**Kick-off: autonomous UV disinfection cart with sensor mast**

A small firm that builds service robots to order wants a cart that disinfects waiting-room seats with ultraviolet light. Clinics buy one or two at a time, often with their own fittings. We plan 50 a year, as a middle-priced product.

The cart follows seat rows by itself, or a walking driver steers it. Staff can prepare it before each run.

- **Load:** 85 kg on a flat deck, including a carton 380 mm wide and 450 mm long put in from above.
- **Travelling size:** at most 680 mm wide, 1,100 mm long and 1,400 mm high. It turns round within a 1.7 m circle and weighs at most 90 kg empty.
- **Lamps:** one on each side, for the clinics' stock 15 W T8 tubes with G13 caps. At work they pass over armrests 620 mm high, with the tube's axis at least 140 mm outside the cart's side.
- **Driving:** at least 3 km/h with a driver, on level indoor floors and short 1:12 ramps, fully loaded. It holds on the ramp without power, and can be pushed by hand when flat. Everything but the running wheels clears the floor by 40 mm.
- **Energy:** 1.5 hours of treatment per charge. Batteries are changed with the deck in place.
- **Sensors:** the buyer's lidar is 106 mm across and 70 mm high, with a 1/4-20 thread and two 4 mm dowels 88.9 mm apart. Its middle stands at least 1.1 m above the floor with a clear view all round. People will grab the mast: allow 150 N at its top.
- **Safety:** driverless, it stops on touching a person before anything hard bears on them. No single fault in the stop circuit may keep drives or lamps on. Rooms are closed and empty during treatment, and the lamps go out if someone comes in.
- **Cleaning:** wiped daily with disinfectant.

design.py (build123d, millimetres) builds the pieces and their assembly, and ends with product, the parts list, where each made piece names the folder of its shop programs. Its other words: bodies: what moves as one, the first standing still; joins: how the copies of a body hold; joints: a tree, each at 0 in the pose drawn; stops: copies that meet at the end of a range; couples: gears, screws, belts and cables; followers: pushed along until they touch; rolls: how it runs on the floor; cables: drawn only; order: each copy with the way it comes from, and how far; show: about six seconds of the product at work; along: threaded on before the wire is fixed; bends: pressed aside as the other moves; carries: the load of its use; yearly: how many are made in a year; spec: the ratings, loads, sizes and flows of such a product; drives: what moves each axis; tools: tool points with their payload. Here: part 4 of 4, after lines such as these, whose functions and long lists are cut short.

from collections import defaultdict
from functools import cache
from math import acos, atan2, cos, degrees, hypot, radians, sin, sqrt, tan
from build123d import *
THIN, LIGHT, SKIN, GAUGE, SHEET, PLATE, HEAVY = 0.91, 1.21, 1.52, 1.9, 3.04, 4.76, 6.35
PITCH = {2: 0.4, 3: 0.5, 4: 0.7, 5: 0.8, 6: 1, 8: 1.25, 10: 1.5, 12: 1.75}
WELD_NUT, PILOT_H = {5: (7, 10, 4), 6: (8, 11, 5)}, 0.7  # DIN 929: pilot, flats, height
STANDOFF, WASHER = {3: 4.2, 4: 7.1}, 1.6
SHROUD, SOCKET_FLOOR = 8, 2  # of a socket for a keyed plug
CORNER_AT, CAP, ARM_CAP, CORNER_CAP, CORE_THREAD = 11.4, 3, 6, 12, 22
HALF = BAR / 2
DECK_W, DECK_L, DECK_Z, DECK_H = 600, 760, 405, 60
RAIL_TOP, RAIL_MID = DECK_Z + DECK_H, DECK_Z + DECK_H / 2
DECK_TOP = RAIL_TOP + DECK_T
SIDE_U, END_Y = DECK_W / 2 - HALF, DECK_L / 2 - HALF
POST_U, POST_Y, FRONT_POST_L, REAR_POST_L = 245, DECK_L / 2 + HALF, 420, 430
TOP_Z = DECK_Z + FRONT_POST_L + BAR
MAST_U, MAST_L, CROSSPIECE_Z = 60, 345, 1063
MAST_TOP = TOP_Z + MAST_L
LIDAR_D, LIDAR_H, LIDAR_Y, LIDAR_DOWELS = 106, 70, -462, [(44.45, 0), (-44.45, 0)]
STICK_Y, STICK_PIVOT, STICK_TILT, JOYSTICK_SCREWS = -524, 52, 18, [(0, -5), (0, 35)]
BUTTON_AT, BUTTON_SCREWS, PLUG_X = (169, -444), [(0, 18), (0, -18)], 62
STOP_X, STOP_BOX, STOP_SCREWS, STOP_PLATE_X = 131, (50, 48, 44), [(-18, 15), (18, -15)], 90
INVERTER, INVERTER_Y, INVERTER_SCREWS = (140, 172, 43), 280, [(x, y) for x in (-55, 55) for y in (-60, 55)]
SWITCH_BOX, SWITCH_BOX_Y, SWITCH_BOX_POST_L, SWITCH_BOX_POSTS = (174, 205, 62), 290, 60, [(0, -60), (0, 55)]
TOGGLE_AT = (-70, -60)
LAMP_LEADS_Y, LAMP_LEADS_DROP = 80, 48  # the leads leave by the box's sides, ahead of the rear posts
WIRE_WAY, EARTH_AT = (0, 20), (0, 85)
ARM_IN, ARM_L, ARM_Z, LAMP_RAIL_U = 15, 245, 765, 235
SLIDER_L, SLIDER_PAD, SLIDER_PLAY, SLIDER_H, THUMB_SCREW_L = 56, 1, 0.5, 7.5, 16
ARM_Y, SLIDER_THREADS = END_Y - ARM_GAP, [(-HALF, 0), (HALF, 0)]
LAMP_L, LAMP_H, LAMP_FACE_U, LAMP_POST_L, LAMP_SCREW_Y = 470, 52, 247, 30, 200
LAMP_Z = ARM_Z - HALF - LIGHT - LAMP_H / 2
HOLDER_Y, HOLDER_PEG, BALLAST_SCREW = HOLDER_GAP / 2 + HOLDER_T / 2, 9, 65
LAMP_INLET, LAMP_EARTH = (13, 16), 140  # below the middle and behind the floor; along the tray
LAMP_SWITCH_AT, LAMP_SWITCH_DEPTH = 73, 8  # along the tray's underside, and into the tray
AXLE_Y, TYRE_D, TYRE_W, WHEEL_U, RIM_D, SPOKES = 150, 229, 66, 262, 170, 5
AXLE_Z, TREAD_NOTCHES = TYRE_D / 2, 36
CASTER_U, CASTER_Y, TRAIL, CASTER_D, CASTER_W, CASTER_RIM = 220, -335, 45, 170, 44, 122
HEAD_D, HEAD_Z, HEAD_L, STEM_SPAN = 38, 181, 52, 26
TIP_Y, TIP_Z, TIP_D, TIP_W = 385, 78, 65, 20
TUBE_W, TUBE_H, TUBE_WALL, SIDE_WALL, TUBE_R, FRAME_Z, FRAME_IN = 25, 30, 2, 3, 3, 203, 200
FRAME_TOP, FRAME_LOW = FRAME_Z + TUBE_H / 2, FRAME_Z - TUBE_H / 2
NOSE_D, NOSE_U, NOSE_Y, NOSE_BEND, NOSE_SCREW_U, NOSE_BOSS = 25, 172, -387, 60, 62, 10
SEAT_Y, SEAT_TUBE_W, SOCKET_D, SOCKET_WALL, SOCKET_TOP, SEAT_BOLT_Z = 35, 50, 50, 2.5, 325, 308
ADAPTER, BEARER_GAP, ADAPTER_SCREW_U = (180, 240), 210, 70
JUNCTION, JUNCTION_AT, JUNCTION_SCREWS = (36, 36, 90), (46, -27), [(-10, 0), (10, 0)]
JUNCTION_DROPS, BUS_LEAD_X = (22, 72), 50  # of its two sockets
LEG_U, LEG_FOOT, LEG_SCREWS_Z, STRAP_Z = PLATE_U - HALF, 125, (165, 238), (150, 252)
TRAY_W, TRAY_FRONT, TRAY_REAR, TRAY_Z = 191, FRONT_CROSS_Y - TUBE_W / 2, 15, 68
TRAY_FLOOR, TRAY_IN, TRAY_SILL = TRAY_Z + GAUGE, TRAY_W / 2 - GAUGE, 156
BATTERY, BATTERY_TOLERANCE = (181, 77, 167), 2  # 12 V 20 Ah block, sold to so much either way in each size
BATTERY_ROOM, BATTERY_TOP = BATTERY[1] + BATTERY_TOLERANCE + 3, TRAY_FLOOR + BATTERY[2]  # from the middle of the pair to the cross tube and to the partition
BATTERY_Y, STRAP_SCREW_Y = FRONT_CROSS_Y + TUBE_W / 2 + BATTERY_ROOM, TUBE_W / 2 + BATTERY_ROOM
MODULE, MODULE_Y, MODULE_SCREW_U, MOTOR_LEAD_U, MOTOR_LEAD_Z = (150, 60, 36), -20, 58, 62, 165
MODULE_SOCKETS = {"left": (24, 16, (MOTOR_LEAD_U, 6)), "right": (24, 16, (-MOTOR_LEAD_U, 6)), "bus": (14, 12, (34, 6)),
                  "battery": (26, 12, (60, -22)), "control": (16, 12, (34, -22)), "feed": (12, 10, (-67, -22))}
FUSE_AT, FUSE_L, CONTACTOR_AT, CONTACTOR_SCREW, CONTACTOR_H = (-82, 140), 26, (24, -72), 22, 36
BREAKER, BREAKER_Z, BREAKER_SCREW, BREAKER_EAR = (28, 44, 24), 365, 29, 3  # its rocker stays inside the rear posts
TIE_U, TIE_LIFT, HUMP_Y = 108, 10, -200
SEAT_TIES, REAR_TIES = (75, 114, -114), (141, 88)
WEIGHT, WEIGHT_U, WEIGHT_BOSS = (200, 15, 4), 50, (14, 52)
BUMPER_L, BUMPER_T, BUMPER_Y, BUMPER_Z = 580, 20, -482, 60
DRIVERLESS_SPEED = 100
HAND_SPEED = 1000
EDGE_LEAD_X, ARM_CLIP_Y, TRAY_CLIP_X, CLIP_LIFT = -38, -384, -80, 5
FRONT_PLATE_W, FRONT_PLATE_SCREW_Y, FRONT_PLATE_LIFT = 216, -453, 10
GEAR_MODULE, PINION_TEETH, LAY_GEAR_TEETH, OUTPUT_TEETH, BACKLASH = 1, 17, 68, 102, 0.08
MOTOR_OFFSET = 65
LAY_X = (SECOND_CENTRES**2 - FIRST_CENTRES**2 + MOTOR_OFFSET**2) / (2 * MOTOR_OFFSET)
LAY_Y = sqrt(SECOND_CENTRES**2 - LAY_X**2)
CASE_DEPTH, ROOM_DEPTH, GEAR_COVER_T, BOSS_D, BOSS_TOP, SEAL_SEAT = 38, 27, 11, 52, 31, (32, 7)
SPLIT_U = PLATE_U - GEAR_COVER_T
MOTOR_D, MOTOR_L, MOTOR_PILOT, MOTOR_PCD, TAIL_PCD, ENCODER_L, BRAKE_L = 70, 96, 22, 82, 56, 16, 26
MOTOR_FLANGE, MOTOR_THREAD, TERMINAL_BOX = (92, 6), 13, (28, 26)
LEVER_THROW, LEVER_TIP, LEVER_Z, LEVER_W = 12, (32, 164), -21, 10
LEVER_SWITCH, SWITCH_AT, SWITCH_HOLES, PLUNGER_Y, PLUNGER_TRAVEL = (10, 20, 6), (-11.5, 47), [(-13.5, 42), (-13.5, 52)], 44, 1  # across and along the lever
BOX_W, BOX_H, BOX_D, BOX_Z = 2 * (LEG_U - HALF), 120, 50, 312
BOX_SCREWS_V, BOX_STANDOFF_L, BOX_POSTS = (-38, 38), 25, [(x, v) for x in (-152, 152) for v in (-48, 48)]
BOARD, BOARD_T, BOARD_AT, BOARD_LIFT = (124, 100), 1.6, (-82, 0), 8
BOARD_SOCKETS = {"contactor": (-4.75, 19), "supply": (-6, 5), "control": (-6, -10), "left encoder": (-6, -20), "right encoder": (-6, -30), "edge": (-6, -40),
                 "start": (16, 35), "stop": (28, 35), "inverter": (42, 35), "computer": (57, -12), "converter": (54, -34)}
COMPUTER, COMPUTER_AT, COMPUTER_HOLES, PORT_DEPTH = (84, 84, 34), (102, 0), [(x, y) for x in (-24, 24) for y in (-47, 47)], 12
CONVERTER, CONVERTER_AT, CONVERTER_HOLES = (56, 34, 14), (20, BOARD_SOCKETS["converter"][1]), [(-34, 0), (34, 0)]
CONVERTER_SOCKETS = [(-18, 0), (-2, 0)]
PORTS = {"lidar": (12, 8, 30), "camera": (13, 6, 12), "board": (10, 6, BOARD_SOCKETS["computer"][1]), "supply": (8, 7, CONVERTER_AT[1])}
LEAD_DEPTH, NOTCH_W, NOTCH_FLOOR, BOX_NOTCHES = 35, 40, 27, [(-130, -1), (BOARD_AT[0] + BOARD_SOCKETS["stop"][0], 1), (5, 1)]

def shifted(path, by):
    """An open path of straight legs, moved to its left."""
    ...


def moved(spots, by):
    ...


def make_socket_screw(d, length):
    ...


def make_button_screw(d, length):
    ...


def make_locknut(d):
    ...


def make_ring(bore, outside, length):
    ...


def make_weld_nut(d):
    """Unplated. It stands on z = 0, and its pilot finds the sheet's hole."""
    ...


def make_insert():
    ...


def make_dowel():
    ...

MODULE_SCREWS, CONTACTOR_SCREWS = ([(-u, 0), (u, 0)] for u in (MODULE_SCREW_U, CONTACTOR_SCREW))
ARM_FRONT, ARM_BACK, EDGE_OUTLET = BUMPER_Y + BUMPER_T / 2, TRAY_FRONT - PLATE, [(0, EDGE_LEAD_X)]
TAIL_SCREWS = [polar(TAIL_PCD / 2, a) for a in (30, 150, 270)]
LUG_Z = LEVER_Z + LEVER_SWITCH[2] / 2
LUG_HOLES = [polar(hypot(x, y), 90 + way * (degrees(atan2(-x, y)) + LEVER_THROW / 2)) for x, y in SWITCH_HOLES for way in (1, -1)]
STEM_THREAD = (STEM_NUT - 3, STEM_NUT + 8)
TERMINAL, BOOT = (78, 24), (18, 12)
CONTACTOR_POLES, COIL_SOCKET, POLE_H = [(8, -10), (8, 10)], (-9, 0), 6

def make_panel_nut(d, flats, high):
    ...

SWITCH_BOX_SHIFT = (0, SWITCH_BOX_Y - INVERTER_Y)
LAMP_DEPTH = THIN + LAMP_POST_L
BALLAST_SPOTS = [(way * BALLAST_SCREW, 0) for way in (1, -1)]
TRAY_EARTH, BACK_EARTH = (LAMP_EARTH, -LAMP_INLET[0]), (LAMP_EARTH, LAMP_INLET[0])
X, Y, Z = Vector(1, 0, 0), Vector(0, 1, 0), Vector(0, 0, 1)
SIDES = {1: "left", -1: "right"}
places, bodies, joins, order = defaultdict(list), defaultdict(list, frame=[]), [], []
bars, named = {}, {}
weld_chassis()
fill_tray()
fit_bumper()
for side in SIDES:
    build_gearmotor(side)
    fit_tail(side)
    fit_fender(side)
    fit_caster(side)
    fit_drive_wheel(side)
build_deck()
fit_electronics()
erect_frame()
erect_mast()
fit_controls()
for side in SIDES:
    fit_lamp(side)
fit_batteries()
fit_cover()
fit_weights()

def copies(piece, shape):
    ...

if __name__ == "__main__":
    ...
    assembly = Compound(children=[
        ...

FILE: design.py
        *copies("Weld nut M5", make_weld_nut(5)),  # Weld nut M5
        *copies("Weld nut M6", make_weld_nut(6)),  # Weld nut M6
        *copies("Insert M5", make_insert()),  # Insert M5
        *copies("Dowel", make_dowel()),  # Dowel
        *copies("Locknut M4", make_locknut(4)),  # Locknut M4
        *copies("Locknut M6", make_locknut(6)),  # Locknut M6
        *copies("Locknut M8", make_locknut(8)),  # Locknut M8
        *copies("Stem nut", make_panel_nut(12, 18, 6)),  # Stem nut
        *copies("Locknut M12", make_locknut(12)),  # Locknut M12
        *copies("Washer M8", make_ring(8.4, 16, WASHER)),  # Washer M8
        *copies("Washer M12", make_ring(13, 24, 2.5)),  # Washer M12
        *copies("Button screw M3x6", make_button_screw(3, 6)),  # Button screw M3x6
        *copies("Button screw M4x8", make_button_screw(4, 8)),  # Button screw M4x8
        *copies("Button screw M4x10", make_button_screw(4, 10)),  # Button screw M4x10
        *copies("Button screw M4x12", make_button_screw(4, 12)),  # Button screw M4x12
        *copies("Button screw M5x8", make_button_screw(5, 8)),  # Button screw M5x8
        *copies("Button screw M5x10", make_button_screw(5, 10)),  # Button screw M5x10
        *copies("Button screw M5x12", make_button_screw(5, 12)),  # Button screw M5x12
        *copies("Button screw M6x10", make_button_screw(6, 10)),  # Button screw M6x10
        *copies("Button screw M6x12", make_button_screw(6, 12)),  # Button screw M6x12
        *copies("Button screw M6x16", make_button_screw(6, 16)),  # Button screw M6x16
        *copies("Button screw M6x20", make_button_screw(6, 20)),  # Button screw M6x20
        *copies("Button screw M8x40", make_button_screw(8, 40)),  # Button screw M8x40
        *copies("Button screw M8x70", make_button_screw(8, 70)),  # Button screw M8x70
        *copies("Socket screw M2x10", make_socket_screw(2, 10)),  # Socket screw M2x10
        *copies("Socket screw M4x16", make_socket_screw(4, 16)),  # Socket screw M4x16
        *copies("Socket screw M4x45", make_socket_screw(4, 45)),  # Socket screw M4x45
        *copies("Socket screw M4x50", make_socket_screw(4, 50)),  # Socket screw M4x50
        *copies("Socket screw M5x16", make_socket_screw(5, 16)),  # Socket screw M5x16
        *copies("Socket screw M6x16", make_socket_screw(6, 16)),  # Socket screw M6x16
        *copies("Socket screw M6x30", make_socket_screw(6, 30)),  # Socket screw M6x30
        *copies("Socket screw M8x40", make_socket_screw(8, 40)),  # Socket screw M8x40
        *copies("Socket screw M8x60", make_socket_screw(8, 60)),  # Socket screw M8x60
    ])


# ======== The product
STEEL, GEAR_STEEL, ALLOY, SOFT_ALLOY, PROFILE = "mild steel S235", "case-hardening steel 16MnCr5", "aluminium 6061-T6", "aluminium 5052-H32", "aluminium 6063-T6"
SHAFT_STEEL, NYLON, ACETAL = "alloy steel 42CrMo4", "PA12", "acetal (POM)"
BLACK, WHITE, RED, CAST_GREY, SILVER_PAINT, BRACKET_GREY = "#1c1c1e paint", "#f2f2f2 paint", "#6e0f1c paint", "#5c5e62 paint", "#c3c7cc paint", "#8b949c paint"
SILVER, BRIGHT, PLASTIC, RUBBER, LIVE, BOND, TYRE = "aluminium", "zinc steel", "black plastic", "black rubber", "red rubber", "green rubber", "#333436 rubber"
MOTOR = "permanent-magnet DC motor 24 V 120 W 4000 rpm"
ENCODER = "hollow-shaft encoder 5 V, 500 lines"
BRAKE = "spring-applied brake 24 V 6.7 W, 2 N m, with release lever"
SWITCH = "sealed micro switch 24 V 2 A with pin plunger"
LIDAR = "16-line lidar with brushless spindle motor, 12 V 8 W"
JOYSTICK = "wheelchair joystick module 24 V with power key and charging socket"
STOP = "emergency stop button in a box, 24 V 3 A, two positive-opening normally closed contacts"
SUPPLY = "inverter 24 V to 100 V 100 W with fuse, switch, inrush limiter and remote input"
EDGE = "pressure-sensitive safety edge 580 x 30 x 25 in its rail, normally closed"
PLUG = "in-line bus plug in a saddle"


def made(name, material, finish, **more):
    return {"folder": name.lower().replace(" ", "_"), "material": material, "finish": finish, **more}


def bought(what, finish=None, grams=None, **more):
    return {key: value for key, value in {"bought": what, "finish": finish, "grams": grams, **more}.items() if value}


def thread(male, d, start, end, pitch=None):
    return {"male": male, "d": d, "pitch": pitch or PITCH[d], "from": list(start), "to": list(end)}


def tapped_holes(d, spots, mouth, floor):
    return [thread(False, d, (x, y, mouth), (x, y, floor)) for x, y in spots]


def pillar_threads(d, length, stud):
    return [thread(True, d, (0, 0, 0), (0, 0, -stud)), *tapped_holes(d, [(0, 0)], length, length - 10)]


def hinge(name, point, axis, parent="frame", **more):
    return {"name": name, "type": "hinge", "on": parent, "moves": name, "at": list(point), "axis": list(axis), **more}


MOTOR_Y = AXLE_Y - MOTOR_OFFSET
SLIDE = [POST_U + HALF - ARM_IN - ARM_L, POST_U + HALF - SLIDER_L - ARM_IN]
joints = [hinge("lidar rotor", (0, LIDAR_Y, MAST_TOP + LIDAR_H / 2), Z),
          # A gimbal inside the joystick keeps the stick from turning, and a spring there centres it
          {"name": "stick", "type": "ball", "on": "frame", "moves": "stick", "at": [0, STICK_Y, TOP_Z + PLATE + STICK_PIVOT], "axis": list(Z),
           "range": [-STICK_TILT, STICK_TILT], "holds_by": ["Stick-1", "Joystick-1"]}]
couples, followers, stops, wheels = [], [], [], []
drives = [{"joint": "lidar rotor", "by": ["Lidar base-1", "Lidar rotor-1"], "rated": 0.01, "peak": 0.02, "speed": 3600}]
for n, (s, side) in enumerate(SIDES.items(), 1):
    clamp, pushed_in, drawn_out = named["slide", s]
    plunger = named["switch", s] * Pos(-LEVER_W / 2, PLUNGER_Y)
    joints += [
        hinge(f"{side} wheel", (s * WHEEL_U, AXLE_Y, AXLE_Z), X),
        hinge(f"{side} layshaft", (s * SPLIT_U, AXLE_Y - LAY_X, AXLE_Z + LAY_Y), X),
        hinge(f"{side} rotor", (s * (SPLIT_U - CASE_DEPTH), MOTOR_Y, AXLE_Z), X),
        # A cam inside the brake holds the lever at either end of its throw
        hinge(f"{side} lever", (s * (SPLIT_U - CASE_DEPTH - MOTOR_L - ENCODER_L + LEVER_Z), MOTOR_Y, AXLE_Z), -X, range=[0, LEVER_THROW], holds_by=[f"Freewheel lever-{n}", f"Brake-{n}"]),
        {"name": f"{side} plunger", "type": "slide", "on": "frame", "moves": f"{side} plunger", "at": list(plunger.position), "axis": list(plunger.x_axis.direction), "range": [0, PLUNGER_TRAVEL]},
        hinge(f"{side} fork", (s * CASTER_U, CASTER_Y, HEAD_Z + HEAD_L / 2), Z),
        hinge(f"{side} caster", (s * CASTER_U, CASTER_Y + TRAIL, CASTER_D / 2), X, f"{side} fork"),
        hinge(f"{side} tip wheel", (s * (FRAME_IN + TIP_W / 2), TIP_Y, TIP_Z), X),
        # Set by hand before a run, with a thumb screw on each arm; only one is named
        {"name": f"{side} lamp", "type": "slide", "on": "frame", "moves": f"{side} lamp", "at": [s * POST_U, ARM_Y, ARM_Z], "axis": list(s * X), "range": SLIDE, "holds_by": clamp}]
    couples += [{"follows": f"{side} layshaft", "drive": f"{side} wheel", "ratio": -OUTPUT_TEETH / PINION_TEETH, "between": [f"Layshaft-{n}", f"Output gear-{n}"]},
                {"follows": f"{side} rotor", "drive": f"{side} layshaft", "ratio": -LAY_GEAR_TEETH / PINION_TEETH, "between": [f"Pinion-{n}", f"Lay gear-{n}"]}]
    followers.append({"joint": f"{side} plunger", "between": [f"Switch plunger-{n}", f"Freewheel lever-{n}"], "toward": 1})
    stops += [{"joint": f"{side} lamp", "at": end, "between": pair} for end, pair in zip(SLIDE, (pushed_in, drawn_out))]
    # 0.29 N m rated and 1.35 N m at 30 A, through 24:1 at 93%. The motor could give 1000 degrees a second; the speed is the module's limit.
    drives.append({"joint": f"{side} wheel", "by": [f"Motor stator-{n}", f"Motor rotor-{n}"], "rated": 6.4, "peak": 30, "speed": round(degrees(HAND_SPEED / AXLE_Z)), "brake": True})
    wheels += [[f"{side} wheel", f"Drive tyre-{n}"], [f"{side} caster", f"Caster tyre-{n}"]]


def lead(d, *stations, finish=RUBBER):
    """Stations are (point, direction), on the frame unless a body is named after them."""
    return {"d": d, "finish": finish, "through": [[body[0] if body else "frame", list(point), list(way)] for point, way, *body in stations]}


def wire(d, *corners, after=(), finish=RUBBER):
    """A lead in straight legs, bent at each corner to 3.4 diameters; it may go on from the stations of a part that hangs free."""
    points, radius = [Vector(corner) for corner in corners], 3.4 * d
    ways = [(b - a).normalized() for a, b in zip(points, points[1:])]
    stations = [(points[0], ways[0])]
    for corner, come, go in zip(points[1:], ways, ways[1:]):
        half = radians(come.get_angle(go)) / 2
        middle = [(corner + (go - come).normalized() * radius * (1 / cos(half) - 1), (come + go).normalized())] if half > 0.45 else []
        stations += [(corner - come * radius * tan(half), come), *middle, (corner + go * radius * tan(half), go)]
    return lead(d, *after, *stations, (points[-1], ways[-1]), finish=finish)


def on_module(name, x=0):
    """The floor of a socket of the power module."""
    u, v = MODULE_SOCKETS[name][2]
    return Vector(u + x, MODULE_Y + v, TRAY_FLOOR + MODULE[2] + SOCKET_FLOOR)


def on_contactor(spot, x=0, z=POLE_H):
    return Vector(CONTACTOR_AT[0] + spot[0] + x, CONTACTOR_AT[1] + spot[1], TRAY_FLOOR + CONTACTOR_H + z)


def level(point, z):
    return Vector(point.X, point.Y, z)


def rising(point, z):
    return [point, level(point, z)]


def loom(plan, x):
    """A lane of a flat loom under the frame, so far to the left of its middle."""
    return [Vector(*corner, LOOM_Z) for corner in shifted(plan, -x)]


def in_box(x, v, depth=LEAD_DEPTH):
    return Vector(-x, END_Y - HALF + depth, BOX_Z + v)


def into_board(name, v=0, height=8):
    """Down onto the top of a socket of the interface board."""
    x, y = moved([BOARD_SOCKETS[name]], (BOARD_AT[0], BOARD_AT[1] + v))[0]
    return [in_box(x, y), in_box(x, y, BOARD_LIFT + BOARD_T + height)]


def loom_to_board(plan, x, *socket):
    """Along a loom, up through the box's lower notch, and across to a socket."""
    lane, end = loom(plan, x), into_board(*socket)
    return [*lane, level(lane[-1], end[0].Z), *end]


def over_box(end, z):
    """Back over the electronics box, and down through one of its upper notches."""
    return [(end[0].X, END_Y - HALF - 5, z), level(end[0], z), *end]


def port(name):
    return in_box(COMPUTER_AT[0] - COMPUTER[0] / 2 + PORT_DEPTH, COMPUTER_AT[1] + PORTS[name][2])


def into_computer(name, x):
    return [in_box(x, COMPUTER_AT[1] + PORTS[name][2]), port(name)]


def under_deck(x):
    """From under the front rail, up through a tie on the deck sheet and so clear of the batteries' way, and down to the tie on the first bearer."""
    high = RAIL_TOP - TIE_LIFT
    return [(x, -315, UNDER), (x, HUMP_Y - 25, high), (x, HUMP_Y + 20, high), (x, SEAT_Y - BEARER_GAP / 2 - 30, UNDER)]


def down_left_post(top, foot, u):
    """Into the post's outer slot, down it so far from the post's middle, and out again."""
    return [((POST_U + out, -POST_Y, z), -Z) for out, z in ((u + 12, top), (u, top - 40), (u, foot + 40), (u + 12, foot))]


# 24 V, 60 A peak, on 6 mm2 wire: two batteries, in series through a link with a 60 A fuse > 50 A breaker behind the left leg > 80 A contactor > the power module's motor bridges.
#   Two 30 A channels and two 0.3 A brake outputs; one lead of 2 x 4 and 2 x 0.5 mm2 to each motor, and on to its brake.
#   A freewheel lever that is thrown lets a switch open its brake's circuit, and the module then drives neither wheel.
# 24 V, 4 A: ahead of the contactor > right 15 A fuse > the module's logic > bus > junction box > joystick and its charging socket.
#   So the batteries charge with the cart switched off, the stop button pressed or the pack flat; a plugged-in charger inhibits the drives.
# 24 V, 7 A: ahead of the contactor > left 15 A fuse > interface board (10 A fuse, main relay), on 2.5 mm2 wire with a minus wire of its own.
#   The module holds the main relay, by an output limited to 50 mA: the joystick's power key switches the whole cart on and off, and under 21 V the module switches it off.
#   The screened control lead carries that, the run feed, the edge signal, and the computer's speed and turn demands with their own return.
#   Stop, in two channels on a four-core lead: 1 A fuse > the button's first contact > run relay A; run relay B > its second contact > minus. A short between the channels blows the fuse.
#   Run feed, 0.9 A: 2 A fuse > a contact of each run relay and each edge relay, in series > the contactor's coil, and the module's gate drivers and both brake coils.
#   So either channel alone opens the contactor, stills the bridges and closes the brakes, and a welded contactor drives nothing.
#   First stop contact > the edge relays' own contacts > safety edge > both edge relays and the module's forward input.
#   So either edge relay alone opens the contactor, closes the brakes and puts the lamps out. Until a reset the cart moves only by hand, with its brakes freed.
#   A crushed edge lead meets its screen and blows the fuse. All four relays are force-guided, and hold themselves.
#   Reset: the start button only works a relay. Pressed, that charges a capacitor through the break contacts of both run relays and the contactor's mirror contact;
#   let go, it empties it into their coils. A second pole and capacitor do so for the edge relays, through their own break contacts and the same mirror contact. A stuck button, or a contact that has welded, starts nothing.
#   The microcontroller reads the button, the four relays, the mirror loop and the outputs. It allows a reset only after a press of 0.5 to 3 s.
#   Both run relays and the inverter's remote input stay on only while it sends pulses: if it hangs they drop in 0.2 s.
#   The inverter (4 A) is fed through run relay B and both edge relays in series. A sounder on the board warns before and while the lamps burn.
#   The lamps are for closed, empty rooms: lidar and camera put them out for someone who walks in, but see nobody lower than 1 m beside a tube.
# 12 V, 2.5 A: 3 A fuse > converter > computer, which feeds the lidar through its data lead and the camera (5 V, 0.4 A) by USB.
# 5 V, 0.2 A: the board's regulator > microcontroller and both encoders.
# 100 V, 0.4 A: inverter > toggle switch > each lamp's switch and ballast > lamp holders. The switch box, each lamp tray and each lamp back have an earth wire to the inverter's case.
# The board's 5 V leads have plugs of 2 mm pitch, its 24 V leads of 2.5 mm or more. Only the two encoders share a plug, and they share its pin-out.
BOOT_Z, BOOT_X, LOOM_Z, LOOM_END, UNDER = BATTERY_TOP + BOOT[1] / 2, TERMINAL[0] + BOOT[0] / 2, FRAME_LOW - TIE_LIFT, END_Y - HALF + LEAD_DEPTH, DECK_Z - TIE_LIFT
FRONT_POLE, REAR_POLE = (BATTERY_Y + way * (BATTERY[1] / 2 - TERMINAL[1]) for way in (-1, 1))
POWER_LOOM = [(SEAT_TIES[0], 125), (REAR_TIES[0] - 4, 220), (REAR_TIES[0] - 4, LOOM_END)]
SIGNAL_LOOM = [(REAR_TIES[1], 225), (REAR_TIES[1], 275), (REAR_TIES[0] - 20, 335), (REAR_TIES[0] - 20, LOOM_END)]
TRAY_LOOM = [(SEAT_TIES[0], TRAY_REAR), *POWER_LOOM]
LANE = {"battery": 16, "breaker": 11, "coil": 6.3, "plus": 2, "minus": -2, "control": -7, "left encoder": 4, "right encoder": 0, "edge": -4.3}
LANE_X = {name: SEAT_TIES[0] + x for name, x in LANE.items()}
JOIN_Y, JOIN_TOP, BEARER_END = SEAT_Y + JUNCTION_AT[1], DECK_Z - PLATE, SEAT_Y + BEARER_GAP / 2 + 25
MOTOR_TOP, MOTOR_TAIL, SLOT_Y, POST_FACE = AXLE_Z + MOTOR_D / 2, SPLIT_U - CASE_DEPTH - MOTOR_L, -POST_Y + HALF - 5, -POST_Y - HALF
PLUG_AT, GLAND = (POST_FACE - 11, TOP_Z - HALF), (STOP_X + STOP_BOX[0] / 2 + 20, -DECK_L / 2 - PLATE - STOP_BOX[2] / 2, RAIL_MID)
SWITCH_TOP = DECK_TOP + INVERTER[2] + LIGHT + SWITCH_BOX_POST_L + THIN
TOGGLE, DECK_HOLE = Vector(TOGGLE_AT[0], SWITCH_BOX_Y + TOGGLE_AT[1], SWITCH_TOP - 13), Vector(WIRE_WAY[0], INVERTER_Y + WIRE_WAY[1], DECK_TOP)
OUTLET, EARTH = Vector(WIRE_WAY[0], SWITCH_BOX_Y + WIRE_WAY[1], DECK_TOP + INVERTER[2]), Vector(-EARTH_AT[0], SWITCH_BOX_Y + EARTH_AT[1], SWITCH_TOP - THIN - 1.5)
LIVE_POLE, LOAD_POLE = CONTACTOR_POLES
BREAKER_IN, BREAKER_OUT = (Vector(LEG_U + x, DECK_L / 2 + y, BREAKER_Z - BREAKER[1] / 2) for x, y in ((6, 14), (-6, 20)))
CONVERTER_IN, CONVERTER_OUT = (in_box(x, v, BOARD_LIFT + CONVERTER[2] + SOCKET_FLOOR) for x, v in moved(CONVERTER_SOCKETS, CONVERTER_AT))
FUSE_Y, FUSE_Z = FUSE_AT
ON_ARM, BESIDE_TRAY = BUMPER_Z + TUBE_H / 2 + CLIP_LIFT, -TRAY_W / 2 - TIE_LIFT
cables = [
    # Battery link, plus to the breaker, breaker to contactor, contactor to power module, minus
    wire(4.5, *((-TERMINAL[0] + x, y, z) for x, y, z in ((-4, FRONT_POLE - 2, BATTERY_TOP + BOOT[1]), (-4, FRONT_POLE - 2, BOOT_Z + 23), (4, REAR_POLE + 2, BOOT_Z + 23), (4, REAR_POLE + 2, BATTERY_TOP + BOOT[1])))),
    wire(4.5, (BOOT_X, FRONT_POLE, BOOT_Z), (SEAT_TIES[1], FRONT_POLE, BOOT_Z), (SEAT_TIES[1], -110, BOOT_Z), (SEAT_TIES[1], -20, LOOM_Z), (SEAT_TIES[1], 145, LOOM_Z),
         loom(POWER_LOOM, LANE["battery"])[1], (POWER_LOOM[1][0] + LANE["battery"], BREAKER_IN.Y, LOOM_Z), level(BREAKER_IN, 240), BREAKER_IN, finish=LIVE),
    wire(4.5, *rising(on_contactor(LIVE_POLE), LOOM_Z), (LANE_X["breaker"], FUSE_Y, LOOM_Z), *loom(TRAY_LOOM, LANE["breaker"])[1:-1],
         (POWER_LOOM[1][0] + LANE["breaker"], BREAKER_OUT.Y, LOOM_Z), level(BREAKER_OUT, 235), BREAKER_OUT, finish=LIVE),
    wire(4.5, *rising(on_contactor(LOAD_POLE, -3), 132), *rising(on_module("battery", -7), 132)[::-1], finish=LIVE),
    wire(4.5, (BOOT_X, REAR_POLE, BOOT_Z), (BOOT_X + 17, REAR_POLE, BOOT_Z), (BOOT_X + 17, -75, BOOT_Z), *rising(on_module("battery", 1), BOOT_Z)[::-1]),
    # Contactor to both fuses, right fuse to the module's logic, and the module's bus to the junction box
    *(wire(3.5, *rising(on_contactor(LIVE_POLE, 5 * s), FUSE_Z), (s * (TRAY_IN - FUSE_L), FUSE_Y, FUSE_Z), finish=LIVE) for s in SIDES),
    wire(3.5, (on_module("feed").X, FUSE_Y + 7, FUSE_Z), *rising(on_module("feed"), FUSE_Z)[::-1], finish=LIVE),
    wire(6, *rising(on_module("bus"), LOOM_Z), (BUS_LEAD_X, 30, LOOM_Z), (BUS_LEAD_X, 110, LOOM_Z),
         *((BUS_LEAD_X, y, JOIN_TOP - JUNCTION_DROPS[1]) for y in (110, JOIN_Y + JUNCTION[1] / 2 + SOCKET_FLOOR))),

    # To the board: the contactor's coil and mirror contact, plus from the left fuse, minus, control lead, safety edge
    wire(4, *rising(on_contactor(COIL_SOCKET, z=SOCKET_FLOOR), LOOM_Z), (LANE_X["coil"], CONTACTOR_AT[1], LOOM_Z), *loom_to_board(TRAY_LOOM, LANE["coil"], "contactor")[1:]),
    wire(3.5, (LANE_X["plus"], FUSE_Y + 7, FUSE_Z), (LANE_X["plus"], -60, FUSE_Z), (LANE_X["plus"], -45, LOOM_Z), *loom_to_board(TRAY_LOOM, LANE["plus"], "supply", 2.5, 12)[1:], finish=LIVE),
    wire(3.5, *rising(on_module("battery", 8), LOOM_Z), *loom_to_board(TRAY_LOOM, LANE["minus"], "supply", -2.5, 12)),
    wire(5, *rising(on_module("control"), LOOM_Z), *loom_to_board(TRAY_LOOM, LANE["control"], "control")),
    wire(4, (EDGE_LEAD_X, ARM_FRONT + 2, BUMPER_Z), (EDGE_LEAD_X, -445, BUMPER_Z), (EDGE_LEAD_X, -422, ON_ARM), *((-NOSE_SCREW_U, ARM_CLIP_Y + y, ON_ARM) for y in (-14, 14)),
         *((x, TRAY_FRONT - CLIP_LIFT, LOOM_Z) for x in (4 - NOSE_SCREW_U, BESIDE_TRAY)), (BESIDE_TRAY, 180, LOOM_Z), *loom_to_board(SIGNAL_LOOM, LANE["edge"], "edge")),
    # Joystick to its plug and down the left post's outer slot, the start button beside it, and the stop button
    lead(5, ((31, STICK_Y + 36, TOP_Z + 20), Vector(1, 0.5, 0)), ((51, -456, TOP_Z), Vector(0, 1, -0.8)), ((PLUG_X + 14, *PLUG_AT), X)),
    wire(5, (165, -400, UNDER), (TIE_U - 3, -372, UNDER), *under_deck(TIE_U - 3), (TIE_U - 3, -45, UNDER),
         *((x, JOIN_Y, JOIN_TOP - JUNCTION_DROPS[0]) for x in (TIE_U - 3, JUNCTION_AT[0] + JUNCTION[0] / 2 + SOCKET_FLOOR)),
         after=[((PLUG_X + 84, *PLUG_AT), X), ((POST_U - 5, POST_FACE - 11, TOP_Z - 17), X), ((POST_U + 23, POST_FACE - 2, 816), Vector(0.4, 0.7, -1)), *down_left_post(784, 540, 8.7),
                ((POST_U + 22, POST_FACE - 3, 500), Vector(-0.4, -0.6, -1)), ((POST_U - 5, POST_FACE - 9, 465), Vector(-1, 0, -1)), ((195, POST_FACE - 6, UNDER + 3), Vector(-1, 0.3, -0.4))]),
    wire(5, (172, -394, UNDER), (TIE_U + 3, -366, UNDER), *under_deck(TIE_U + 3), (TIE_U + 3, 250, UNDER), *over_box(into_board("start"), UNDER), finish="#9fa6aa rubber",
         after=[((BUTTON_AT[0] + 39, BUTTON_AT[1], TOP_Z + PLATE + 6), X), ((POST_U + 34, POST_FACE - 8, 825), Vector(0.2, 1, -1)), *down_left_post(772, 552, 13.9),
                ((POST_U + 30, POST_FACE - 4, 500), Vector(-0.2, -0.6, -1)), ((235, POST_FACE - 18, 440), Vector(-1, 0, -1)), ((205, POST_FACE - 2, UNDER + 2), Vector(-1, 0.5, -0.4))]),
    wire(4, (170, -418, UNDER - 7), (-TIE_U - 6, -382, UNDER - 7), (-TIE_U - 6, -345, UNDER), *under_deck(-TIE_U - 6), (-TIE_U - 6, BEARER_END, UNDER), (-TIE_U - 6, BEARER_END + 30, UNDER - 7),
         (into_board("stop")[0].X, 265, UNDER - 7), *over_box(into_board("stop"), UNDER - 7)[1:], after=[(GLAND, X), ((GLAND[0] + 22, GLAND[1] - 16, 414), Vector(-0.1, -0.2, -1))]),
    # Lidar and camera: down the mast's rear slots, then the centre post's front and rear slots
    wire(5, (0, POST_FACE + 5, 735), (0, POST_FACE + 5, DECK_Z - 12), (-TIE_U, -362, UNDER), *under_deck(-TIE_U), (-TIE_U, 270, UNDER), *over_box(into_computer("lidar", BOX_NOTCHES[2][0] + 3), UNDER),
         after=[((30, LIDAR_Y + 43.7, MAST_TOP + 10), Vector(0.7, 1, 0)), ((48, -POST_Y + 11, MAST_TOP + 9), Vector(0.3, 1, -0.2)), ((MAST_U - 4, -POST_Y + 32, MAST_TOP - 16), Vector(0.2, 0, -1)), ((MAST_U, SLOT_Y, 1120), -Z), ((MAST_U, SLOT_Y, 945), -Z),
                ((MAST_U - 4, -POST_Y + 27, 900), -Z), ((37, -POST_Y, TOP_Z + 8), -Y), ((36, POST_FACE - 32, 835), -Z), ((8, POST_FACE - 16, 780), Vector(-0.4, 0.5, -1))]),
    wire(3, (0, SLOT_Y, 720), (0, SLOT_Y, UNDER), (6 - TIE_U, -355, UNDER), *under_deck(6 - TIE_U), (6 - TIE_U, 265, UNDER), *over_box(into_computer("camera", BOX_NOTCHES[2][0] - 4), UNDER),
         after=[((-10, -POST_Y + 16, CROSSPIECE_Z + 40), Y), ((-MAST_U, -POST_Y + 32, CROSSPIECE_Z), -Z), ((-MAST_U, SLOT_Y, 1000), -Z), ((-MAST_U, SLOT_Y, 905), -Z),
                ((-MAST_U, -POST_Y + 21, 860), -Z), ((0, -POST_Y + 21, 800), -Z)]),
    # Inverter to board, board to converter, converter to computer, board to computer, inverter to toggle switch and to the earth screw
    wire(5, *rising(DECK_HOLE, UNDER), *over_box(into_board("inverter"), UNDER)),
    wire(3, *into_board("converter")[::-1], (CONVERTER_IN.X, LOOM_END, CONVERTER_IN.Z), CONVERTER_IN),
    wire(3, CONVERTER_OUT, (CONVERTER_OUT.X, LOOM_END, CONVERTER_OUT.Z), port("supply")),
    wire(3, *into_board("computer")[::-1], port("board")),
    lead(4, (OUTLET, Z), ((-25, SWITCH_BOX_Y - 10, SWITCH_TOP - 25), Vector(-1, -1, 0)), (TOGGLE, -Y)),
    lead(2.5, (OUTLET + X * 6, Z), ((14, EARTH.Y - 28, EARTH.Z - 8), Y + Z), (EARTH - Y * 3.5, Y), finish=BOND),
]
for s, side in SIDES.items():
    lamp, outlet = f"{side} lamp", Vector(s * SWITCH_BOX[0] / 2, SWITCH_BOX_Y + LAMP_LEADS_Y, SWITCH_TOP - LAMP_LEADS_DROP)
    inlet, inside = Vector(s * (LAMP_FACE_U - LAMP_INLET[1]), LAMP_L / 2, LAMP_Z - LAMP_INLET[0]), s * LAMP_RAIL_U
    ballast, encoder = Vector(inlet.X, BALLAST_SCREW + 10, inlet.Z + 3), Vector(s * (MOTOR_TAIL - ENCODER_L / 2), MOTOR_Y, MOTOR_TOP + 1)
    tag, brake = (named["switch", s] * Pos(SWITCH_AT[0] - LEVER_SWITCH[0] / 2, SWITCH_AT[1])).position, Vector(s * (MOTOR_TAIL - ENCODER_L - 4), MOTOR_Y - TERMINAL_BOX[0] / 2, MOTOR_TOP + 5)
    stud, back_stud = (Vector(s * (LAMP_FACE_U - depth), -s * x, LAMP_Z + v) for (x, v), depth in ((TRAY_EARTH, THIN + 1.5), (BACK_EARTH, LAMP_DEPTH - 1.5)))
    tags = named["lamp switch", s].position + Vector(0, -6 * s, LAMP_SWITCH_DEPTH - 1.5)
    cables += [
        # Motor, on to its brake and the lever's switch, and encoder
        wire(10, *rising(on_module(side), MOTOR_LEAD_Z), (s * MOTOR_LEAD_U, MOTOR_Y - TERMINAL_BOX[0] / 2, MOTOR_LEAD_Z)),
        wire(4, *((s * u, MOTOR_Y + 9.5, MOTOR_TOP + 5) for u in (MOTOR_TAIL, MOTOR_TAIL - ENCODER_L))),
        wire(2.5, tag, tag - Y * 10, brake - Y * 17, brake),
        wire(3.5, *rising(encoder, LOOM_Z), (encoder.X, 160, LOOM_Z), *loom_to_board(SIGNAL_LOOM, LANE[f"{side} encoder"], f"{side} encoder")),
        # Toggle switch to ballast, with a loop for the slide; the lead's earth core at both ends, and on to the lamp's back; the lamp's own switch; ballast to both holders
        lead(5.5, (TOGGLE, Y), (outlet + Vector(-45 * s, -30, 0), Y), (outlet - X * 15 * s, s * X), (outlet + X * 23 * s, s * X), ((s * 155, 310, 506), Vector(0.6 * s, -1, -0.05)),
             ((s * 225, 215, 525), Vector(0.7 * s, -0.9, 0.5)), ((s * 252, 202, 575), Vector(0.1 * s, 0.3, 1)),
             (inlet + Vector(-4 * s, 50, -35), Z, lamp), (inlet + Y * 23, -Y, lamp), (inlet - Y * 20, -Y, lamp), (ballast, -Y, lamp)),
        lead(2.5, (EARTH + X * 3.5 * s, s * X), (outlet + Vector(-30 * s, 3, 20), s * X - Z), (outlet + Vector(-9 * s, 0, 2), s * X), finish=BOND),
        lead(2.5, (inlet + Vector(0, -9, -2), -Y, lamp), *([((inlet.X - 11, y, LAMP_Z - 19), -Y, lamp) for y in (90, -95)] if s > 0 else []), (stud + Y * 3.5, -Y, lamp), finish=BOND),
        lead(2.5, (stud - Y * 3.5, -Y, lamp), ((stud + back_stud) / 2 - Y * 32, back_stud - stud, lamp), (back_stud - Y * 3.5, Y, lamp), finish=BOND),
        lead(2.5, (tags, -s * Y, lamp), (tags + Vector(4 * s, -14 * s, 10), Vector(0.4 * s, 0, 1), lamp), (tags + Vector(8 * s, 4 * s, 21), s * Y, lamp), finish="white rubber"),
        *(lead(2.5, ((inside + 4 * s, way * (BALLAST_SCREW + 10), LAMP_Z + HOLDER_PEG), way * Y, lamp), ((inside - 2 * s, way * (HOLDER_Y - 12), LAMP_Z + HOLDER_PEG), way * Y, lamp),
               ((s * (LAMP_FACE_U - 2.5), way * HOLDER_Y, LAMP_Z + HOLDER_PEG), s * X, lamp), finish="white rubber") for way in (1, -1))]

product = {
    "name": "Autonomous UV disinfection cart with sensor mast",
    "yearly": 50,
    "pieces": {
        "Seat tube": made("Seat tube", STEEL, BLACK),
        "Front cross tube": made("Front cross tube", STEEL, BLACK),
        "Rear cross tube": made("Rear cross tube", STEEL, BLACK),
        "Nose tube": made("Nose tube", STEEL, BLACK),
        "Head tube": made("Head tube", STEEL, BLACK),
        "Leg strap": made("Leg strap", STEEL, BLACK),
        "Seat socket": made("Seat socket", STEEL, BLACK),
        "Battery tray": made("Battery tray", STEEL, BLACK),
        "Tray side": made("Tray side", STEEL, BLACK),
        "Tray partition": made("Tray partition", STEEL, BLACK),
        "Battery strap": made("Battery strap", STEEL, BLACK),
        "Bumper foot": made("Bumper foot", STEEL, BLACK),
        "Bumper arm": made("Bumper arm", STEEL, BLACK),
        "Bumper tube": made("Bumper tube", STEEL, BLACK),
        "Adapter plate": made("Adapter plate", STEEL, BLACK),
        "Seat post": made("Seat post", STEEL, BLACK),
        "Gusset": made("Gusset", STEEL, BLACK),
        "Side tube left": made("Side tube left", STEEL, BLACK),
        "Fork half left": made("Fork half left", STEEL, BLACK),
        "Side tube right": made("Side tube right", STEEL, BLACK),
        "Fork half right": made("Fork half right", STEEL, BLACK),
        "Caster stem": made("Caster stem", SHAFT_STEEL, BLACK, threads=[thread(True, 12, (0, 0, STEM_THREAD[1]), (0, 0, STEM_THREAD[0]))]),
        "Side plate": made("Side plate", "structural steel S355", BLACK),
        "Front plate": made("Front plate", STEEL, "#38373a paint"),
        "Battery pad": made("Battery pad", "foam", RUBBER),  # EPDM sponge
        "Gear case left": made("Gear case left", ALLOY, CAST_GREY),
        "Gear cover left": made("Gear cover left", ALLOY, CAST_GREY),
        "Gear case right": made("Gear case right", ALLOY, CAST_GREY),
        "Gear cover right": made("Gear cover right", ALLOY, CAST_GREY),
        "Pinion": made("Pinion", GEAR_STEEL, "steel"),
        "Layshaft": made("Layshaft", GEAR_STEEL, "steel"),
        "Lay gear": made("Lay gear", GEAR_STEEL, "steel"),
        "Output gear": made("Output gear", GEAR_STEEL, "steel"),
        "Wheel shaft": made("Wheel shaft", SHAFT_STEEL, "steel"),
        "Drive rim": made("Drive rim", ALLOY, SILVER),
        "Hub cap": made("Hub cap", NYLON, SILVER_PAINT),
        "Caster hub": made("Caster hub", ACETAL, "#bfc3c7 plastic"),
        "Tip wheel": made("Tip wheel", ACETAL, PLASTIC),
        "Stem spacer": made("Stem spacer", "stainless steel 303", "stainless steel"),
        "Axle spacer": made("Axle spacer", "stainless steel 303", "stainless steel"),
        "Tip bush": made("Tip bush", "stainless steel 303", "stainless steel"),
        "Cover": made("Cover", "ABS", "#1b1b1d plastic"),
        "Front rib": made("Front rib", NYLON, PLASTIC),
        "Cover foot left": made("Cover foot left", NYLON, PLASTIC),
        "Accent left": made("Accent left", NYLON, RED),
        "Fender left": made("Fender left", NYLON, RED),
        "Cover foot right": made("Cover foot right", NYLON, PLASTIC),
        "Accent right": made("Accent right", NYLON, RED),
        "Fender right": made("Fender right", NYLON, RED),
        "Side rail": made("Side rail", PROFILE, SILVER),
        "Cross rail": made("Cross rail", PROFILE, SILVER),
        "Front post": made("Front post", PROFILE, SILVER),
        "Rear post": made("Rear post", PROFILE, SILVER),
        "Top rail": made("Top rail", PROFILE, SILVER),
        "Crosspiece": made("Crosspiece", PROFILE, SILVER),
        "Lamp rail": made("Lamp rail", PROFILE, SILVER),
        "Leg": made("Leg", PROFILE, SILVER),
        "Mast upright": made("Mast upright", PROFILE, SILVER, threads=tapped_holes(8, [(0, 0)], 0, CORE_THREAD)),
        "Arm": made("Arm", PROFILE, SILVER, threads=tapped_holes(8, [(0, 0)], 0, CORE_THREAD) + tapped_holes(8, [(0, 0)], ARM_L, ARM_L - CORE_THREAD)),
        "Deck sheet": made("Deck sheet", ALLOY, WHITE),
        "Lidar plate": made("Lidar plate", SOFT_ALLOY, SILVER),
        "Joystick plate": made("Joystick plate", SOFT_ALLOY, SILVER),
        "Button plate": made("Button plate", SOFT_ALLOY, SILVER),
        "Stop plate": made("Stop plate", SOFT_ALLOY, SILVER),
        "Electronics box": made("Electronics box", SOFT_ALLOY, SILVER),
        "Electronics lid": made("Electronics lid", SOFT_ALLOY, SILVER),
        "Lamp back": made("Lamp back", SOFT_ALLOY, SILVER),
        "Lamp hood": made("Lamp hood", SOFT_ALLOY, WHITE),
        "Lamp tray": made("Lamp tray", "steel DC01", WHITE),
        "Switch box": made("Switch box", "galvanised steel DX51D", "zinc steel"),
        "Switch box floor": made("Switch box floor", "galvanised steel DX51D", "zinc steel"),
        "Interface board": made("Interface board", "FR4", "green plastic"),
        "Tray kerb": made("Tray kerb", STEEL, BLACK),
        "Weight plate": made("Weight plate", STEEL, BLACK),
        "Motor stator": bought(MOTOR, BLACK, 1150, threads=tapped_holes(4, TAIL_SCREWS, -MOTOR_L, 11 - MOTOR_L)),
        "Motor rotor": bought(MOTOR, "steel", 600),
        "Encoder": bought(ENCODER, PLASTIC, 60),
        "Code disc": bought(ENCODER, "steel", 10),
        "Brake": bought(BRAKE, BLACK, 380, threads=tapped_holes(2, LUG_HOLES, LUG_Z, LUG_Z + 6)),
        "Brake disc": bought(BRAKE, "steel", 35),
        "Freewheel lever": bought(BRAKE, "#a01820 plastic", 60),
        "Lever switch": bought(SWITCH, PLASTIC, 2),
        "Switch plunger": bought(SWITCH, "white plastic", material=ACETAL),
        "Bearing 608 outer ring": bought("BEARING 608"),
        "Bearing 608 inner ring": bought("BEARING 608"),
        "Bearing 6000 outer ring": bought("BEARING 6000"),
        "Bearing 6000 inner ring": bought("BEARING 6000"),
        "Bearing 6001 outer ring": bought("BEARING 6001"),
        "Bearing 6001 inner ring": bought("BEARING 6001"),
        "Bearing 6002 outer ring": bought("BEARING 6002"),
        "Bearing 6002 inner ring": bought("BEARING 6002"),
        "Bearing 6004 outer ring": bought("BEARING 6004"),
        "Bearing 6004 inner ring": bought("BEARING 6004"),
        "Shaft seal": bought("radial shaft seal 20 x 32 x 7", RUBBER, 6, material="rubber NBR"),
        "Lay key": bought("parallel key DIN 6885 A 4 x 4 x 8", "steel", material="steel C45"),
        "Gear key": bought("parallel key DIN 6885 A 5 x 5 x 16", "steel", material="steel C45"),
        "Wheel key": bought("parallel key DIN 6885 A 5 x 5 x 28", "steel", material="steel C45"),
        "Drive tyre": bought("solid foam tyre 229 x 66", TYRE, 750, material="rubber"),
        "Caster tyre": bought("solid caster tyre 170 x 44", TYRE, 330, material="rubber"),
        "Battery": bought("sealed lead-acid battery 12 V 20 Ah", "#2a2b2d plastic", 6400),
        "Power module": bought("programmable wheelchair power module 24 V, 2 x 30 A, with logic feed, a separate feed for gate drivers and brake outputs, speed limits, demand and inhibit inputs", BLACK, 620,
                               threads=tapped_holes(5, MODULE_SCREWS, 0, 11)),
        "Breaker": bought("surface-mounted circuit breaker 32 V 50 A with rocker, also the battery isolator", PLASTIC, 60),
        "Fuse holder": bought("panel fuse holder with a 15 A fuse 5 x 20", PLASTIC, 12, threads=[thread(True, 12, (0, 0, 0), (0, 0, 8), 1)]),
        "Panel nut": bought("panel nut M12 x 1", "brass", material="brass C360", threads=[thread(False, 12, (0, 0, 0), (0, 0, 3), 1)]),
        "Contactor": bought("main contactor 24 V coil, 80 A, with mirror contact", PLASTIC, 140, threads=tapped_holes(4, CONTACTOR_SCREWS, 0, 8)),
        "Safety edge": bought(EDGE, RUBBER, 210, material="rubber EPDM"),
        "Edge rail": bought(EDGE, SILVER, material=PROFILE),
        "Junction box": bought("harness junction box with keyed sockets", PLASTIC, 150, threads=tapped_holes(4, JUNCTION_SCREWS, 0, -10)),
        "Computer": bought("fanless computer 12 V 15 W with inertial sensor", BLACK, 380),
        "Converter": bought("DC converter 24 V to 12 V 5 A", "aluminium", 80),
        "Inverter": bought(SUPPLY, BLACK, 850, threads=tapped_holes(4, INVERTER_SCREWS, 0, 9) + tapped_holes(4, moved(SWITCH_BOX_POSTS, SWITCH_BOX_SHIFT), INVERTER[2], INVERTER[2] - 10)),
        "Inverter switch": bought(SUPPLY, "#c8202c plastic", 4),
        "Toggle switch": bought("toggle switch 125 V 6 A, M6 bush", "chrome", 5, threads=[thread(True, 6, (0, 0, -THIN), (0, 0, 5), 0.75)]),
        "Toggle nut": bought("panel nut M6 x 0.75", "chrome", material="brass C360", threads=[thread(False, 6, (0, 0, 0), (0, 0, 2), 0.75)]),
        "Lidar base": bought(LIDAR, "#3d5163 paint", 300, threads=[thread(False, 6.35, (0, 0, 0), (0, 0, 9), 1.27)]),
        "Lidar window": bought(LIDAR, "#7fa3a8 paint", 60),
        "Lidar cap": bought(LIDAR, "#3d5163 paint", 120),
        "Lidar rotor": bought(LIDAR, BLACK, 350),
        "Lidar screw": bought("socket screw 1/4-20 UNC x 3/8", "stainless steel", 5, threads=[thread(True, 6.35, (0, 0, 0), (0, 0, -9.5), 1.27)]),
        "Camera": bought("USB camera 5 V 2 W with lens", "#3a3733 plastic", 140, threads=tapped_holes(6, [(0, 0)], -1.5, 11)),
        "Joystick": bought(JOYSTICK, "#232327 plastic", 330, threads=tapped_holes(5, JOYSTICK_SCREWS, 0, 10)),
        "Keypad": bought(JOYSTICK, "#b9b9bd plastic", 15),
        "Stick": bought(JOYSTICK, PLASTIC, 20),
        "Stick boot": bought(JOYSTICK, RUBBER, 6, material="rubber"),
        "Cable plug": bought(PLUG, PLASTIC, 25),
        "Plug ring": bought(PLUG, "#1f5fb0 plastic", 2),
        "Start button": bought("palm button 78 mm, 24 V", "#f0c419 plastic", 60, threads=tapped_holes(4, BUTTON_SCREWS, 0, 8)),
        "Stop box": bought(STOP, "#d3d4d2 plastic", 70),
        "Stop collar": bought(STOP, "#f0c419 plastic", 8),
        "Stop button": bought(STOP, "#d0342c plastic", 12),
        "Lamp holder": bought("lamp holder G13, push-in, 250 V 2 A", "white plastic", 12, threads=tapped_holes(3, [(0, 0)], 0, 8)),
        "UV tube": bought("germicidal tube T8 15 W, G13", "#1f8fdc plastic", 75, material="glass"),
        "Ballast": bought("electronic ballast 100 V 15 W", WHITE, 90, threads=tapped_holes(3, BALLAST_SPOTS, 0, 8)),
        "Lamp switch": bought("latching push switch 125 V 3 A, M12 bush", "white plastic", 4, threads=[thread(True, 12, (0, 0, 0), (0, 0, -LAMP_SWITCH_DEPTH), 1)]),
        "Bracket": bought("die-cast corner bracket 30 x 30 x 28 with tabs", BRACKET_GREY, material="aluminium A380"),
        "Wide bracket": bought("die-cast corner bracket 30 x 30 x 58 with tabs", BRACKET_GREY, material="aluminium A380"),
        "Deck bracket": bought("die-cast corner bracket 30 x 30 x 28 with cross tabs", BRACKET_GREY, material="aluminium A380"),
        "Top guide": bought("die-cast corner bracket 30 x 30 x 28 with a slotted hole", BRACKET_GREY, material="aluminium A380"),
        "Side guide": bought("die-cast corner bracket 30 x 30 x 28", BRACKET_GREY, material="aluminium A380"),
        "Large bracket": bought("die-cast corner bracket 60 x 60 x 28", BRACKET_GREY, material="aluminium A380"),
        "Slot nut": bought("slot nut M6 for slot 8, with spring ball", "zinc steel", 8, threads=tapped_holes(6, [(0, 0)], -0.6, -7.2)),
        "Slider": bought("acetal slider 56 mm for slot 8, with two brass threads M6", "white plastic", 9, material=ACETAL, threads=tapped_holes(6, SLIDER_THREADS, 0, -SLIDER_H)),
        "Thumb screw M5x16": bought("knurled thumb screw M5 x 16", BRIGHT, 14, threads=[thread(True, 5, (0, 0, 0), (0, 0, -THUMB_SCREW_L))]),
        "Thumb screw M6x16": bought("knurled thumb screw M6 x 16 with nylon tip", BRIGHT, 15, threads=[thread(True, 6, (0, 0, 0), (0, 0, -THUMB_SCREW_L))]),
        "End cap": bought("profile end cap 30 x 30", "#c9cbc8 plastic", 3),
        "Wide end cap": bought("profile end cap 30 x 60", "#dcdcd2 plastic", 6),
        "Corner cap": bought("rounded profile end cap 30 x 60 x 12", "#dcdcd2 plastic", 14),
        "Arm cap": bought("die-cast profile end cap 30 x 30 x 6, countersunk for M8", "#c9cbc8 paint", material="aluminium A380"),
        "Cap screw": bought("ISO10642 M8x20", BRIGHT),
        "Strap knob": bought("anchor knob with M6 stud", PLASTIC, 8, threads=[thread(True, 6, (0, 0, 0), (0, 0, -8))]),
        "Frame plug": bought("tube plug 25 x 30 for a 3 mm wall", PLASTIC, 3),
        "Bumper plug": bought("tube plug 20 x 30", PLASTIC, 3),
        "Head plug": bought("round tube plug 38 x 32", PLASTIC, 4),
        "Tray liner": bought("self-adhesive soft foam strip 140 x 20 x 4", RUBBER, 1, material="foam"),
        "End liner": bought("self-adhesive soft foam strip 140 x 20 x 6", RUBBER, 1, material="foam"),
        "Tray grommet": bought("self-adhesive grommet strip for 2 mm sheet", RUBBER, 6, material="rubber"),
        "Box grommet": bought("slit slide-in grommet 40 x 23 for 1.5 mm sheet", RUBBER, 5, material="rubber"),
        "Blind grommet": bought("blind grommet 12.4 for 1 mm sheet", "#dcdcd2 rubber", 1, material="rubber"),
        "Gland": bought("GLAND M12", "#c9cbc8 plastic"),
        "Gland nut": bought("gland locknut M12 x 1.5", "chrome", material="brass C360", threads=[thread(False, 12, (0, 0, 0), (0, 0, 3), 1.5)]),
        "Cable tie": bought("cable tie on a self-adhesive foot", PLASTIC, 3),
        "Lead clip": bought("self-adhesive clip for a 4 mm lead", PLASTIC, 1),
        "Nose boss": bought("round steel spacer 10 x 35, tapped M5", BLACK, material=STEEL, threads=tapped_holes(5, [(0, 0)], NOSE_D + FRONT_PLATE_LIFT, 0)),
        "Weight boss": bought("round steel spacer 14 x 52, tapped M8", BLACK, material=STEEL, threads=tapped_holes(8, [(0, 0)], WEIGHT_BOSS[1], 0)),
        "Crown ring": bought("steel spacer ring 15.2 x 20 x 3", BRIGHT, material="steel C45"),
        "Support ring": bought("support washer DIN 988 S 17 x 24 x 1.5", "steel", material="spring steel"),
        "Circlip": bought("circlip DIN 471 17 x 1", "blackened steel", material="spring steel"),
        "Spring pin": bought("spring pin ISO 8752 3 x 14", "blackened steel", material="spring steel"),
        "Lid pillar": bought("hexagon spacer M4 x 25, male and female", "brass", 8, threads=pillar_threads(4, BOX_D - BOX_STANDOFF_L, 8)),
        "Lamp pillar": bought("hexagon spacer M3 x 30, male and female", "brass", 7, threads=pillar_threads(3, LAMP_POST_L, 8)),
        "Box pillar": bought("hexagon spacer M4 x 60, male and female", "brass", 20, threads=pillar_threads(4, SWITCH_BOX_POST_L, 8)),
        "Standoff M3": bought("STANDOFF M3x8"),
        "Standoff M4": bought("STANDOFF M4x25"),
        "Weld nut M5": bought("hexagon weld nut DIN 929 M5, unplated", BLACK, material=STEEL, threads=tapped_holes(5, [(0, 0)], -PILOT_H, WELD_NUT[5][2])),
        "Weld nut M6": bought("hexagon weld nut DIN 929 M6, unplated", BLACK, material=STEEL, threads=tapped_holes(6, [(0, 0)], -PILOT_H, WELD_NUT[6][2])),
        "Insert M5": bought("INSERT M5x8"),
        "Dowel": bought("ISO2338 4x12"),
        "Locknut M4": bought("ISO10511 M4"),
        "Locknut M6": bought("ISO7040 M6"),
        "Locknut M8": bought("ISO7040 M8"),
        "Stem nut": bought("ISO4035 M12"),
        "Locknut M12": bought("ISO7040 M12"),
        "Washer M8": bought("ISO7089 M8"),
        "Washer M12": bought("ISO7089 M12"),
        "Button screw M3x6": bought("ISO7380 M3x6", BRIGHT),
        "Button screw M4x8": bought("ISO7380 M4x8", BRIGHT),
        "Button screw M4x10": bought("ISO7380 M4x10", BRIGHT),
        "Button screw M4x12": bought("ISO7380 M4x12", BRIGHT),
        "Button screw M5x8": bought("ISO7380 M5x8"),
        "Button screw M5x10": bought("ISO7380 M5x10"),
        "Button screw M5x12": bought("ISO7380 M5x12"),
        "Button screw M6x10": bought("ISO7380 M6x10", BRIGHT),
        "Button screw M6x12": bought("ISO7380 M6x12", BRIGHT),
        "Button screw M6x16": bought("ISO7380 M6x16", BRIGHT),
        "Button screw M6x20": bought("ISO7380 M6x20", BRIGHT),
        "Button screw M8x40": bought("ISO7380 M8x40", BRIGHT),
        "Button screw M8x70": bought("ISO7380 M8x70", BRIGHT),
        "Socket screw M2x10": bought("ISO4762 M2x10"),
        "Socket screw M4x16": bought("ISO4762 M4x16"),
        "Socket screw M4x45": bought("ISO4762 M4x45", BRIGHT),
        "Socket screw M4x50": bought("ISO4762 M4x50"),
        "Socket screw M5x16": bought("ISO4762 M5x16"),
        "Socket screw M6x16": bought("ISO4762 M6x16"),
        "Socket screw M6x30": bought("ISO4762 M6x30"),
        "Socket screw M8x40": bought("ISO4762 M8x40"),
        "Socket screw M8x60": bought("ISO4762 M8x60"),
    },
    "bodies": dict(bodies),
    # Keys, spring pins and the bearings' inner rings, which are tight by their tolerances, are drawn at nominal size
    "joins": joins,
    "joints": joints,
    "couples": couples,
    "followers": followers,
    "stops": stops,
    "drives": drives,
    "bends": [["Stick boot-1", "Stick-1"]],
    "rolls": {"along": [0, -1, 0], "wheels": wheels},
    "cables": cables,
    "order": order,
    "tools": [{"on": "Deck sheet-1", "at": [0, 0, DECK_TOP], "payload_kg": 85}],
    "carries": [{"on": ["Deck sheet-1"], "newtons": 850}],
    "show": [{"move": {"left lamp": 185, "right lamp": 185, "lidar rotor": 360}, "seconds": 1.5},
             {"light": True, "move": {"roll": DRIVERLESS_SPEED * 2.5, "stick.tilt": 15, "lidar rotor": 1080}, "seconds": 2.5},
             {"move": {"left fork": 35, "right fork": 35, "stick.tilt": 0, "stick.lean": 15, "lidar rotor": 1440}, "seconds": 1},
             {"move": {"left lamp": 0, "right lamp": 0, "left fork": 0, "right fork": 0, "stick.lean": 0, "lidar rotor": 1800}, "seconds": 1.5}],
    "spec": {"size": [984, 604, 1273], "grams": 88000, "volts": 24, "watts": 330},  # The mass is an estimate: no maker's figure is known.
}
